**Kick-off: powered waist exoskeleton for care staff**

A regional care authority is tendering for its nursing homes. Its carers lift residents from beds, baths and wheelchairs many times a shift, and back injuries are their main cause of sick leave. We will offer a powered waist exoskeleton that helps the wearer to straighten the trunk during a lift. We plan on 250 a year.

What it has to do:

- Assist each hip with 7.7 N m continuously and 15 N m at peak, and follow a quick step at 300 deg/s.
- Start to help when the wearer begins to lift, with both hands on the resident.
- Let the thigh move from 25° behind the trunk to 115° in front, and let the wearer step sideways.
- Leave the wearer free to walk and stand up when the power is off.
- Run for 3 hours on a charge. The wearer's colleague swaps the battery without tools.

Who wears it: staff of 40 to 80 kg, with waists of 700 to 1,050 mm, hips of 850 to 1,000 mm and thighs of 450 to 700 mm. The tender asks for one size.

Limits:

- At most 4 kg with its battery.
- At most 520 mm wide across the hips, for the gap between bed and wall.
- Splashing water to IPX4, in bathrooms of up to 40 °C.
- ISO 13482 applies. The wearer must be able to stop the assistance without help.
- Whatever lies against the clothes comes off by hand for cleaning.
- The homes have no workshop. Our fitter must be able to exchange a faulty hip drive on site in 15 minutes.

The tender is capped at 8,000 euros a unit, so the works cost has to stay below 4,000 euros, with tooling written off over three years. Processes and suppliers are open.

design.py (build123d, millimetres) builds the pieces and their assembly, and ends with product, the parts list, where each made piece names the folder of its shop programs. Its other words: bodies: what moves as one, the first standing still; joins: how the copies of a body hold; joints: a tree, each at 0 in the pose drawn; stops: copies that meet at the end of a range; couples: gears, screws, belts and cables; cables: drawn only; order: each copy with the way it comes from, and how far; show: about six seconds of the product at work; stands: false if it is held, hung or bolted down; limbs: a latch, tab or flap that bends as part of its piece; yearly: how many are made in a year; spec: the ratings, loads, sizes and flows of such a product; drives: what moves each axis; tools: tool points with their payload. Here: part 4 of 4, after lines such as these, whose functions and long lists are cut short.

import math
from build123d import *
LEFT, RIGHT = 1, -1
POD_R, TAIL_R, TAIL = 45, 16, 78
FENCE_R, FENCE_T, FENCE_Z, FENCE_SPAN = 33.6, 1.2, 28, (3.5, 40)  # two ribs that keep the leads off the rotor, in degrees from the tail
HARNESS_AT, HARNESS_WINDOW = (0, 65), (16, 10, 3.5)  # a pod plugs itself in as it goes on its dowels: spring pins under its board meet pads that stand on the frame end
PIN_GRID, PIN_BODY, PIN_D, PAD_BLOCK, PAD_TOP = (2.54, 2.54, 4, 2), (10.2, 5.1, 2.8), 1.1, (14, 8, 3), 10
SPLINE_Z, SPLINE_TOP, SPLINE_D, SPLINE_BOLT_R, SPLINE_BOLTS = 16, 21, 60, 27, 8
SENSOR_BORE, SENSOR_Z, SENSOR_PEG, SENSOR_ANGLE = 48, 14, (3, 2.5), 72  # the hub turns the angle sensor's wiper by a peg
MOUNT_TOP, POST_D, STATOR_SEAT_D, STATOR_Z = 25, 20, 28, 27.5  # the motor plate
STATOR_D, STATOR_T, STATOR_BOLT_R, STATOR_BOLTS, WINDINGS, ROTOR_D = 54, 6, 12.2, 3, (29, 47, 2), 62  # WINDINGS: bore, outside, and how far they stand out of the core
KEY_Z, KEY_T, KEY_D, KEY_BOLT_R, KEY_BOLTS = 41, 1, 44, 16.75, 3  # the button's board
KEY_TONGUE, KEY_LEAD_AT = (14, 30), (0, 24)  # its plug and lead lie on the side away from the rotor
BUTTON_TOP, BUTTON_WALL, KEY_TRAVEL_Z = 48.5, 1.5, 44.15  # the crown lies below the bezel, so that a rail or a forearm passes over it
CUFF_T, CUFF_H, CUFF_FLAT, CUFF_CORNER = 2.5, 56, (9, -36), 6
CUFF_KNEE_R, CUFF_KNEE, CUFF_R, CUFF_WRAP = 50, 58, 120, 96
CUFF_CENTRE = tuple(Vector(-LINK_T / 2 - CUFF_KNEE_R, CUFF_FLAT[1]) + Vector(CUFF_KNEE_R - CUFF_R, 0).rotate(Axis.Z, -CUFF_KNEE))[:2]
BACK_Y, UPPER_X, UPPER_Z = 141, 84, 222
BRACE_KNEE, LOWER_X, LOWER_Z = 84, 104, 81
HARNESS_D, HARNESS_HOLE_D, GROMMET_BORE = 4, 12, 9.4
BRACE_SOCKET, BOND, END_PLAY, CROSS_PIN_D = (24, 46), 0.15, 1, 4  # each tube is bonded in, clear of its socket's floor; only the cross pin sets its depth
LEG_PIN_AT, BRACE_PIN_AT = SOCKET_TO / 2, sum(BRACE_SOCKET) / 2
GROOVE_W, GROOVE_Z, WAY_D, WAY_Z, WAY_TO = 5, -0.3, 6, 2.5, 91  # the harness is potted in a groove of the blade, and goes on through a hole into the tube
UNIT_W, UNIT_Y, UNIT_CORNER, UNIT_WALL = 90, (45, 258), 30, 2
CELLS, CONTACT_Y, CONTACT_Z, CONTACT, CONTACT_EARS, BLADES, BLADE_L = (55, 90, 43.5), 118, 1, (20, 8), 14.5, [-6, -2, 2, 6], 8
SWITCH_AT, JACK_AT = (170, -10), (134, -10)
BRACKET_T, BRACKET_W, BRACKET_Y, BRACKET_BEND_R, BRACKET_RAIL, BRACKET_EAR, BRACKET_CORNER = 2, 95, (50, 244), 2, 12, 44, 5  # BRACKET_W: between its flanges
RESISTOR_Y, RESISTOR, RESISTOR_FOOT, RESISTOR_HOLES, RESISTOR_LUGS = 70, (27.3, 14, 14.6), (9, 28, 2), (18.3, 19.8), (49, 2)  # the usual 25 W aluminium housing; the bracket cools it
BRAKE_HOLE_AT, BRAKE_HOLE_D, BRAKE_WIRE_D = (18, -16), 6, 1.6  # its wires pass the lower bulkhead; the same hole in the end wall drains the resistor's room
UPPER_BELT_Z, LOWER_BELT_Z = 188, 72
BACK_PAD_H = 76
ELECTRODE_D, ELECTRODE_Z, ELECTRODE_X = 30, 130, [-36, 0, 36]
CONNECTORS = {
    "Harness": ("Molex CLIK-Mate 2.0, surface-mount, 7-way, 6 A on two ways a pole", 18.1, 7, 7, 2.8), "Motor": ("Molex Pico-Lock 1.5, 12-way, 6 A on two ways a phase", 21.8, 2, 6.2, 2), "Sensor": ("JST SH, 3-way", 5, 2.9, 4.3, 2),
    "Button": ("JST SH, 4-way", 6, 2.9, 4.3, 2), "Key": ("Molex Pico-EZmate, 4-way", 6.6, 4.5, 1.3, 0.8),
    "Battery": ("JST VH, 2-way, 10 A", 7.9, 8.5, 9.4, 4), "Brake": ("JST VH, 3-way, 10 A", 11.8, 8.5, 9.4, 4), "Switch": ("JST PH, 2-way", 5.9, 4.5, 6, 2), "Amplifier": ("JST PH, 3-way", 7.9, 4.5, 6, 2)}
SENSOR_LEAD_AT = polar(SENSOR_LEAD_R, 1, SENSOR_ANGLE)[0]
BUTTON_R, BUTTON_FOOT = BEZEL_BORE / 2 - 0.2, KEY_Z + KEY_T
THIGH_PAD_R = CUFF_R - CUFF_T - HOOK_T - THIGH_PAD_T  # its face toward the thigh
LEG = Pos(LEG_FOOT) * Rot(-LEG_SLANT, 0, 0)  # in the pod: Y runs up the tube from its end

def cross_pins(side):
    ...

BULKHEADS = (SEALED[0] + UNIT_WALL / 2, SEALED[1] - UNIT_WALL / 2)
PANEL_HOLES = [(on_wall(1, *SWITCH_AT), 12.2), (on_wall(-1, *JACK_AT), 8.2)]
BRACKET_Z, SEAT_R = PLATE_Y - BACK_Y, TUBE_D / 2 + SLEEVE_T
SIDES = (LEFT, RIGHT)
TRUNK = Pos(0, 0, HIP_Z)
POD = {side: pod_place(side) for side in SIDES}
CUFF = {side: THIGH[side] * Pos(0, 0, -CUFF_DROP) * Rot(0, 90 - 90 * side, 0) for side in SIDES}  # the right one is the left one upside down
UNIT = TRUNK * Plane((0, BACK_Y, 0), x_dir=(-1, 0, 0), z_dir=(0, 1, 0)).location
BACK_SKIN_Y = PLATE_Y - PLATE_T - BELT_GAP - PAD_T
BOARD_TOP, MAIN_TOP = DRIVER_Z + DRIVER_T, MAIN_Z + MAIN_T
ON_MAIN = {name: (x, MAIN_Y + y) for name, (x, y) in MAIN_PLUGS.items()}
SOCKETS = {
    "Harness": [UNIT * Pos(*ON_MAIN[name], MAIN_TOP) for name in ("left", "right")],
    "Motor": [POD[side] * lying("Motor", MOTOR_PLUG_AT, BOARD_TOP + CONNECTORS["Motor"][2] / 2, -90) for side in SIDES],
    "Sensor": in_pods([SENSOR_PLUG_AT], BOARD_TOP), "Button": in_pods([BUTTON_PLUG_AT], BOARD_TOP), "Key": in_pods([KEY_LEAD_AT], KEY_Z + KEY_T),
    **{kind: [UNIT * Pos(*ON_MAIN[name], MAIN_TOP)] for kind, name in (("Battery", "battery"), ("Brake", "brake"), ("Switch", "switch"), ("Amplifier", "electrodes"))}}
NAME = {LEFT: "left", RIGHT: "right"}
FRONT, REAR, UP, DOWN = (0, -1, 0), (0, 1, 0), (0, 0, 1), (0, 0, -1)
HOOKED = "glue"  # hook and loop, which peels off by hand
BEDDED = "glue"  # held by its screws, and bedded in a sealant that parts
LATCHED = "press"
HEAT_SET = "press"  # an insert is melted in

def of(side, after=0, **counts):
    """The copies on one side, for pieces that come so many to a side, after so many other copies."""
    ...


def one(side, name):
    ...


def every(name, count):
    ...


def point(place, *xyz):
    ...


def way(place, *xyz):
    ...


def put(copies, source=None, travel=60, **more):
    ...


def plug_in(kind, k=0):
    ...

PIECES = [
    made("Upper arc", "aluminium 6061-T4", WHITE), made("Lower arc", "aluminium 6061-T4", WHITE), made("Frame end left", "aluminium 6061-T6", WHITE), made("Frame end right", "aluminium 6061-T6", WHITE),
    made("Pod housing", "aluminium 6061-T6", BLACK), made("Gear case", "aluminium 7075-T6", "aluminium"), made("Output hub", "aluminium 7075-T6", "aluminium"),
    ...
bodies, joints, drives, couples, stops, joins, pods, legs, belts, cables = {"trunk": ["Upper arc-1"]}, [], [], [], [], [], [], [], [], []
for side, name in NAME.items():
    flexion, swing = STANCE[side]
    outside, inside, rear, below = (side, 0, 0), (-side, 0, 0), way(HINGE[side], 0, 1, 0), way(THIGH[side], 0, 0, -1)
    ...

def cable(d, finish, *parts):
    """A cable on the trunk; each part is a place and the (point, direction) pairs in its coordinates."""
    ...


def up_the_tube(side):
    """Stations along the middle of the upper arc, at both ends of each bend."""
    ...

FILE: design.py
# Rails
#   VBAT 22.2 V (25.2 V full; at 21.6 V the controller ends the assistance, between lifts), 7.1 A peak of the pack's 10: cell pack, blade contacts, battery lead, 10 A fuse on the main board
#   VM 22.2 V, 3.5 A peak a side, each behind a 5 A fuse and on two 3 A contacts a pole: VBAT through two MOSFETs back to back, which block both ways when off.
#     They need the power switch, the controller and its watchdog, and the stop latch
#   3.3 V, 0.5 A: VBAT through a 0.5 A fuse, the power switch and a step-down converter, for controller, radio, accelerometer, stop latch and electrode amplifier
#   3.3 V, 0.07 A in each pod: step-down converter on the driver board, from VM
# Loads
#   hip motors, 6 A peak: a three-phase bridge on each driver board, by the motor lead, which has two wires a phase and the three Hall signals. Each phase's current is
#     measured both ways; the processor holds it to 6 A driving and 3 A driven, and comparators open all six switches at 6.7 A.
#     From those currents and its duty it works out what it draws from VM, and holds that to 3.5 A
#   brake resistor, 4.8 A: a MOSFET on the main board, by the brake lead. A comparator that runs on VM itself switches it on at 27.1 V and off at 26.3, with the pack in or out.
#     It takes 130 W; both motors give back 112 W at most, for the half second that a hip's whole range lasts at that speed
#   driver boards: VM and ground on two cores each, the RS-485 pair, which the main board biases, and the button's line, by one harness each inside the upper arc
#   angle sensors: an analogue input of the driver board, by the sensor lead
#   assist buttons and their lamps: an input and an output of the driver board, by the button lead. A tap sets the assistance
#   the stop: either assist button, held for half a second, sets a latch on the main board that cuts both drives in hardware, until the power is switched off and on
#   power switch: by the switch lead; without it the MOSFETs' gate drive is dead, so that it cuts both drives too
#   electrodes: the amplifier on the main board, by the socket's lead and the electrode lead; comparators detect any of the three that comes off, and the controller fades the assistance out over 1 s
# Each harness is threaded from its contact pads with bare contacts, and gets its plug's shell after that; so do the brake wires. The motor's wires are bonded to the motor plate.
# The button lead is bonded in the gap of the cover's fence; its slack lies in the tail, so that the cover lifts far enough to unplug it.
# The battery lead's loop lets the back cover lie beside the case while it is plugged.
# The electrode leads are about 450 long: down behind the lower belt, round the hem of a tunic, and up on the skin.
HARNESS_BEND, ALONG, MOTOR_LEAD_Z, BATTERY_LOOP = 3 * HARNESS_D, (0, 1, 0), MOUNT_TOP + 1, (-13, 135, 160, 13)
HEM_Z, LEAD_DOWN, LEAD_UP = -60, (76, 118), (-18, 16.8, 19.2)  # the electrode leads: where they turn, the x and y of their way down, and the x of each one's way up
SENSOR_WAY = Vector(1, 0).rotate(Axis.Z, SENSOR_ANGLE)


def plug_back(kind, k=0, aside=0, leaving=False):
    """The station at which a wire enters a plug, or leaves it."""
    return SOCKETS[kind][k], [((aside, 0, sum(CONNECTORS[kind][3:])), UP if leaving else DOWN)]


for k, side in enumerate(SIDES):
    pod = POD[side]
    groove_z = GROOVE_Z + HARNESS_D / 2 + 0.1
    in_groove = [((0, HARNESS_AT[1] + PAD_BLOCK[1] / 2, groove_z), ALONG), ((0, TAIL + TAIL_R - 1, groove_z), ALONG)]
    past_pin = [((0, 0, -5.7), (0.1, 1, 0.3)), (((CROSS_PIN_D + HARNESS_D) / 2 + 0.4, LEG_PIN_AT, -1), ALONG)]
    cables.append(cable(HARNESS_D, "black rubber", (pod, in_groove), (pod * LEG, past_pin), (TRUNK, up_the_tube(side)), plug_back("Harness", k)))
    for d, colour, x in (*((1.1, colour, 3 * n + x) for n, colour in enumerate(("red", "black", "white")) for x in (-8.25, -6.75)), (1.5, "grey", 4.5)):  # three phases, and the Hall sensors' lead
        cables.append(cable(d, f"{colour} rubber", (pod, [((x, math.sqrt((WINDINGS[1] / 2) ** 2 - x * x), MOTOR_LEAD_Z), ALONG), ((x, 44, MOTOR_LEAD_Z), ALONG)]), plug_back("Motor", k, x)))
    cables.append(cable(1.2, "blue rubber", (pod, [((*SENSOR_LEAD_AT, SPLINE_Z), UP), ((*SENSOR_LEAD_AT, BOARD_TOP + 0.5), UP), (SENSOR_WAY * 42.5 + Vector(0, 0, 30), SENSOR_WAY)]), plug_back("Sensor", k)))
    for colour, x in (("red", -1.2), ("black", -0.4), ("yellow", 0.4), ("green", 1.2)):
        cables.append(cable(0.7, f"{colour} rubber", (pod, [((x, KEY_LEAD_AT[1] + 0.4 * CONNECTORS["Key"][2], KEY_Z + KEY_T + 1.6), (0, 1, -0.2)), ((x, FENCE_R, KEY_Z + 0.4), (0, 1, -0.45)), ((x, 53, 32.5), (0, 1, -0.4)),
                                                            ((-5, 58 + x, 29.5), (-1, 0, -0.15)), ((-10.5 - x, 52, 30), (-0.4, -1, 0.1))]), plug_back("Button", k, -x)))
x, low, high, r = BATTERY_LOOP
for colour, aside in (("red", -1), ("black", 1)):
    z = CONTACT_Z + 1.5
    loop = [((-2 * aside, CONTACT_Y + CONTACT[1] / 2, z), ALONG), ((x, low - 2 * aside, z), (-1, 0, 0)), ((x - r - 2 * aside, low + r, z), ALONG), ((x - r - 2 * aside, high, z), ALONG), ((x, high + r + 2 * aside, z), (1, 0, 0)), ((2 * aside, high, z), FRONT), ((2 * aside, low + r, z), FRONT)]
    cables += [
        cable(2, f"{colour} rubber", (UNIT, loop), plug_back("Battery", 0, 2 * aside)),
        cable(1.2, f"{colour} rubber", (UNIT, [((UNIT_W / 2 - 16, SWITCH_AT[0] + 2 * aside, SWITCH_AT[1]), (-1, 0, 0)), ((ON_MAIN["switch"][0] + 7, SWITCH_AT[0] + 2 * aside, SWITCH_AT[1] + 4), (-1, 0, 0))]), plug_back("Switch", 0, aside))]
    (hole_x, hole_z), lane = BRAKE_HOLE_AT, aside * (BRAKE_WIRE_D / 2 + 0.05)
    lug = (aside * (RESISTOR_LUGS[0] / 2 - 1), RESISTOR_Y + RESISTOR_LUGS[1] / 2, BRACKET_Z + BRACKET_T + RESISTOR[2] / 2 + 0.5)
    over = [((-14, LOWER_Z + 4, hole_z), (1, 0, 0)), ((hole_x + lane - 6, LOWER_Z + 4, hole_z), (1, 0, 0))] if aside < 0 else []
    cables.append(cable(BRAKE_WIRE_D, "white rubber", (UNIT, [(lug, (0, 1, 0.5)), *over, ((hole_x + lane, BULKHEADS[0] - 3, hole_z), ALONG), ((hole_x + lane, BULKHEADS[0] + 4, hole_z), ALONG),
                                                           ((ON_MAIN["brake"][0] + 4 * aside, ON_MAIN["brake"][1] - 7, 0), ALONG)]), plug_back("Brake", 0, 4 * aside)))
cables.append(cable(2, "grey rubber", (UNIT, [((12 - UNIT_W / 2, *JACK_AT), (1, 0, 0.5)), ((ON_MAIN["electrodes"][0] - 7, JACK_AT[0], JACK_AT[1] + 4.5), (1, 0, 0))]), plug_back("Amplifier")))
for k, (x, up) in enumerate(zip(ELECTRODE_X, LEAD_UP)):
    down, skin, clip, toward = LEAD_DOWN[0] + 2.2 * k, BACK_SKIN_Y - 1.2, BACK_SKIN_Y + 4, math.copysign(1, x - up)
    cables.append(cable(2, "grey rubber", (TRUNK, [
        ((UNIT_W / 2 + 20, BACK_Y + JACK_AT[1], JACK_AT[0] + 2.2 * (k - 1)), (1, 0, 0)), ((down, LEAD_DOWN[1], JACK_AT[0] - 24), DOWN), ((down, LEAD_DOWN[1], HEM_Z + 35), DOWN),
        (((down + up) / 2, (LEAD_DOWN[1] + skin) / 2, HEM_Z - 2.5 * (2 - k)), (up - down, skin - LEAD_DOWN[1], 0)), ((up, skin, HEM_Z + 35), UP), ((up, skin, LOWER_BELT_Z + BACK_PAD_H / 2), UP),
        ((up, clip - 1, ELECTRODE_Z - 8), (0, 0.3, 1)), ((x - 6 * toward, clip, ELECTRODE_Z), (toward, 0, 0))])))

MAIN_SOCKETS = ["Harness socket-1", "Harness socket-2", "Battery socket-1", "Brake socket-1", "Switch socket-1", "Amplifier socket-1"]
joins += [*([liner, f"{arc} arc-1", "glue"] for arc in ("Upper", "Lower") for liner in every(f"{arc} liner", 2) + every(f"{arc} wear strip", 2)),
          *([socket, "Main board-1", "solder"] for socket in MAIN_SOCKETS),
          *([f"{kind} plug-{k + 1}", f"{kind} socket-{k + 1}", LATCHED] for kind, places in SOCKETS.items() for k in range(len(places))),
          ["Grommet-1", "Upper arc-1", "press"], ["Brake grommet-1", "Back case-1", "press"], ["Battery contacts-1", "Back cover-1", BEDDED], ["Bay seal-1", "Back cover-1", "glue"],
          ["Battery lid-1", "Battery case-1", "glue"], ["Cell pack-1", "Battery lid-1", "glue"], ["Battery case-1", "Back cover-1", "snap"],
          *([insert, "Back case-1", HEAT_SET] for insert in every("Small insert", 8) + every("Board insert", 4)),
          *([fastener, "Back bracket-1", "press"] for fastener in every("Clinch nut", 16) + every("Resistor stud", 2)),
          *(join for k in (1, 2) for join in ([f"Back pad tape-{k}", f"Back plate-{k}", "glue"], [f"Back pad tape-{k}", f"Back pad-{k}", HOOKED]))]
order = [
    put("Upper arc-1"), *(put(f"Frame end {name}-1", way(POD[side] * LEG, 0, -1, 0), 40) for side, name in NAME.items()), put("Lower arc-1", way(POD[LEFT], 1, 0, 0), 30),
    *(put(pin, way(POD[side] * place, 0, 0, 1), 30) for side in SIDES for pin, place in zip(of(side, Cross_pin=2), cross_pins(side))),
    put([copy for arc in ("Upper", "Lower") for wrap in ("liner", "wear strip") for copy in every(f"{arc} {wrap}", 2)], in_place="wound"), *pods,
    {"group": "controller", "steps": [put("Main board-1"), put(MAIN_SOCKETS, REAR, 15)]},
    {"group": "case", "steps": [
        put("Back case-1"), put(every("Small insert", 8) + every("Board insert", 4), REAR, 35), put("Brake grommet-1", path=[[0, 0, -8], [0, 30, 0]]), put("@controller", REAR, 30), put(every("Board screw", 4), REAR, 35),
        *(step for (place, _), body, nut in zip(PANEL_HOLES, ("Power switch-1", "Electrode socket-1"), ("Switch nut-1", "Socket nut-1"))
          for step in (put(body, way(UNIT * place, 0, 0, 1), 25), put(nut, path=[[18 * v for v in way(UNIT * place, 0, 0, -1)], [0, 30, 0]]))),
        plug_in("Switch"), plug_in("Amplifier"), put("Back gasket-1", REAR, 10)]},
    {"group": "lid", "steps": [put("Back cover-1"), put("Battery contacts-1", FRONT, 20), put(every("Contact screw", 2), FRONT, 15), put("Bay seal-1", REAR, 25)]},
    {"group": "bracket", "steps": [
        put("Back bracket-1"), put(every("Clinch nut", 8), REAR, 10), *(put(of(side, Clinch_nut=4, after=8), (side, 0, 0), 10) for side in SIDES), put(every("Resistor stud", 2), FRONT, 15),
        put("Brake resistor-1", REAR, 15), put(every("Resistor nut", 2), REAR, 20)]},
    put("Grommet-1", DOWN, 15), put("@case", FRONT, 30), put("@bracket", FRONT, 40), put(every("Bracket cap", 4), REAR, 40), *(put(of(side, Bracket_screw=4), (-side, 0, 0), 12) for side in SIDES),
    plug_in("Harness", 0), plug_in("Harness", 1), plug_in("Brake"), plug_in("Battery"), put("@lid", REAR, 30), put(every("Back screw", 8), REAR, 40),
    put(every("Back plate", 2), FRONT, 20), put(every("Plate screw", 8), FRONT, 20), *legs,
    *(put([f"Buckle socket-{k}", f"Buckle plug-{k}"], FRONT, 20) for k in (1, 2)),
    *belts, put(every("Belt loop", 2), in_place="wound"), put(every("Back pad tape", 2), FRONT, 20), put(every("Back pad", 2), FRONT, 20),
    {"group": "battery", "steps": [put("Battery lid-1"), put("Cell pack-1", REAR, 10), put("Battery case-1", REAR, 55)]}, put("@battery", REAR, 30), put(every("Electrode", 3), FRONT, 20)]

product = {
    "name": "HAL lumbar type, powered waist exoskeleton for carers",
    "yearly": 250,
    "pieces": {name: entry for piece in PIECES for name, entry in piece.items()},
    "bodies": bodies,
    "joins": joins,
    "joints": joints,
    "stops": stops,
    "couples": couples,
    "limbs": [{"name": f"{name} button", "of": one(side, "Button"), "box": [[-4, -4, KEY_TRAVEL_Z - 0.1], [4, 4, BUTTON_TOP - 2.5]],
               "at": point(POD[side], -BUTTON_R, 0, BUTTON_TOP - 4), "axis": way(POD[side], 0, 1, 0), "range": [0, 2.3]} for side, name in NAME.items()],
    "drives": drives,
    "tools": [{"on": one(side, "Thigh pad"), "at": point(CUFF[side], CUFF_CENTRE[0], CUFF_CENTRE[1] - THIGH_PAD_R, 0), "payload_kg": 6} for side in SIDES],
    "cables": cables,
    "order": order,
    "show": [{"move": {"left hip": 87, "right hip": 91, "left side hinge": 12, "right side hinge": 20}, "seconds": 2},
             {"move": {"left hip": -1, "right hip": 3, "left side hinge": 0, "right side hinge": 0}, "seconds": 1.6},
             {"move": {"left hip": 35, "right hip": -15}, "seconds": 0.8}, {"move": {"left hip": -20, "right hip": 40}, "seconds": 1}, {"move": {"left hip": 0, "right hip": 0}, "seconds": 0.8}],
    "stands": False,  # the wearer carries it, by the belts and the back pads
    "spec": {"grams": 3800, "size": [456, 311, 511], "volts": 22.2, "watts": 11, "run_hours": 3,  # 11 W on average: an aged pack gives 40 of its 55 Wh, which is 3.6 hours
             "ip": 44,
             # Full assistance: 15 N m a hip. The cuffs take 75 N each; the upper belt then pulls with 360 N, and the lower back pad pushes with 510 N. A hand may force a leg against its stops
             "loads": [*({"joint": f"{name} hip", "newton_metres": 15} for name in NAME.values()),
                       *({"on": one(side, "Thigh cuff"), "newtons": 75, "way": list(FRONT), "at": point(CUFF[side], CUFF_CENTRE[0], CUFF_CENTRE[1] - CUFF_R + CUFF_T, 0)} for side in SIDES),
                       *({"joint": f"{name} side hinge", "newtons": 100} for name in NAME.values())]},
}
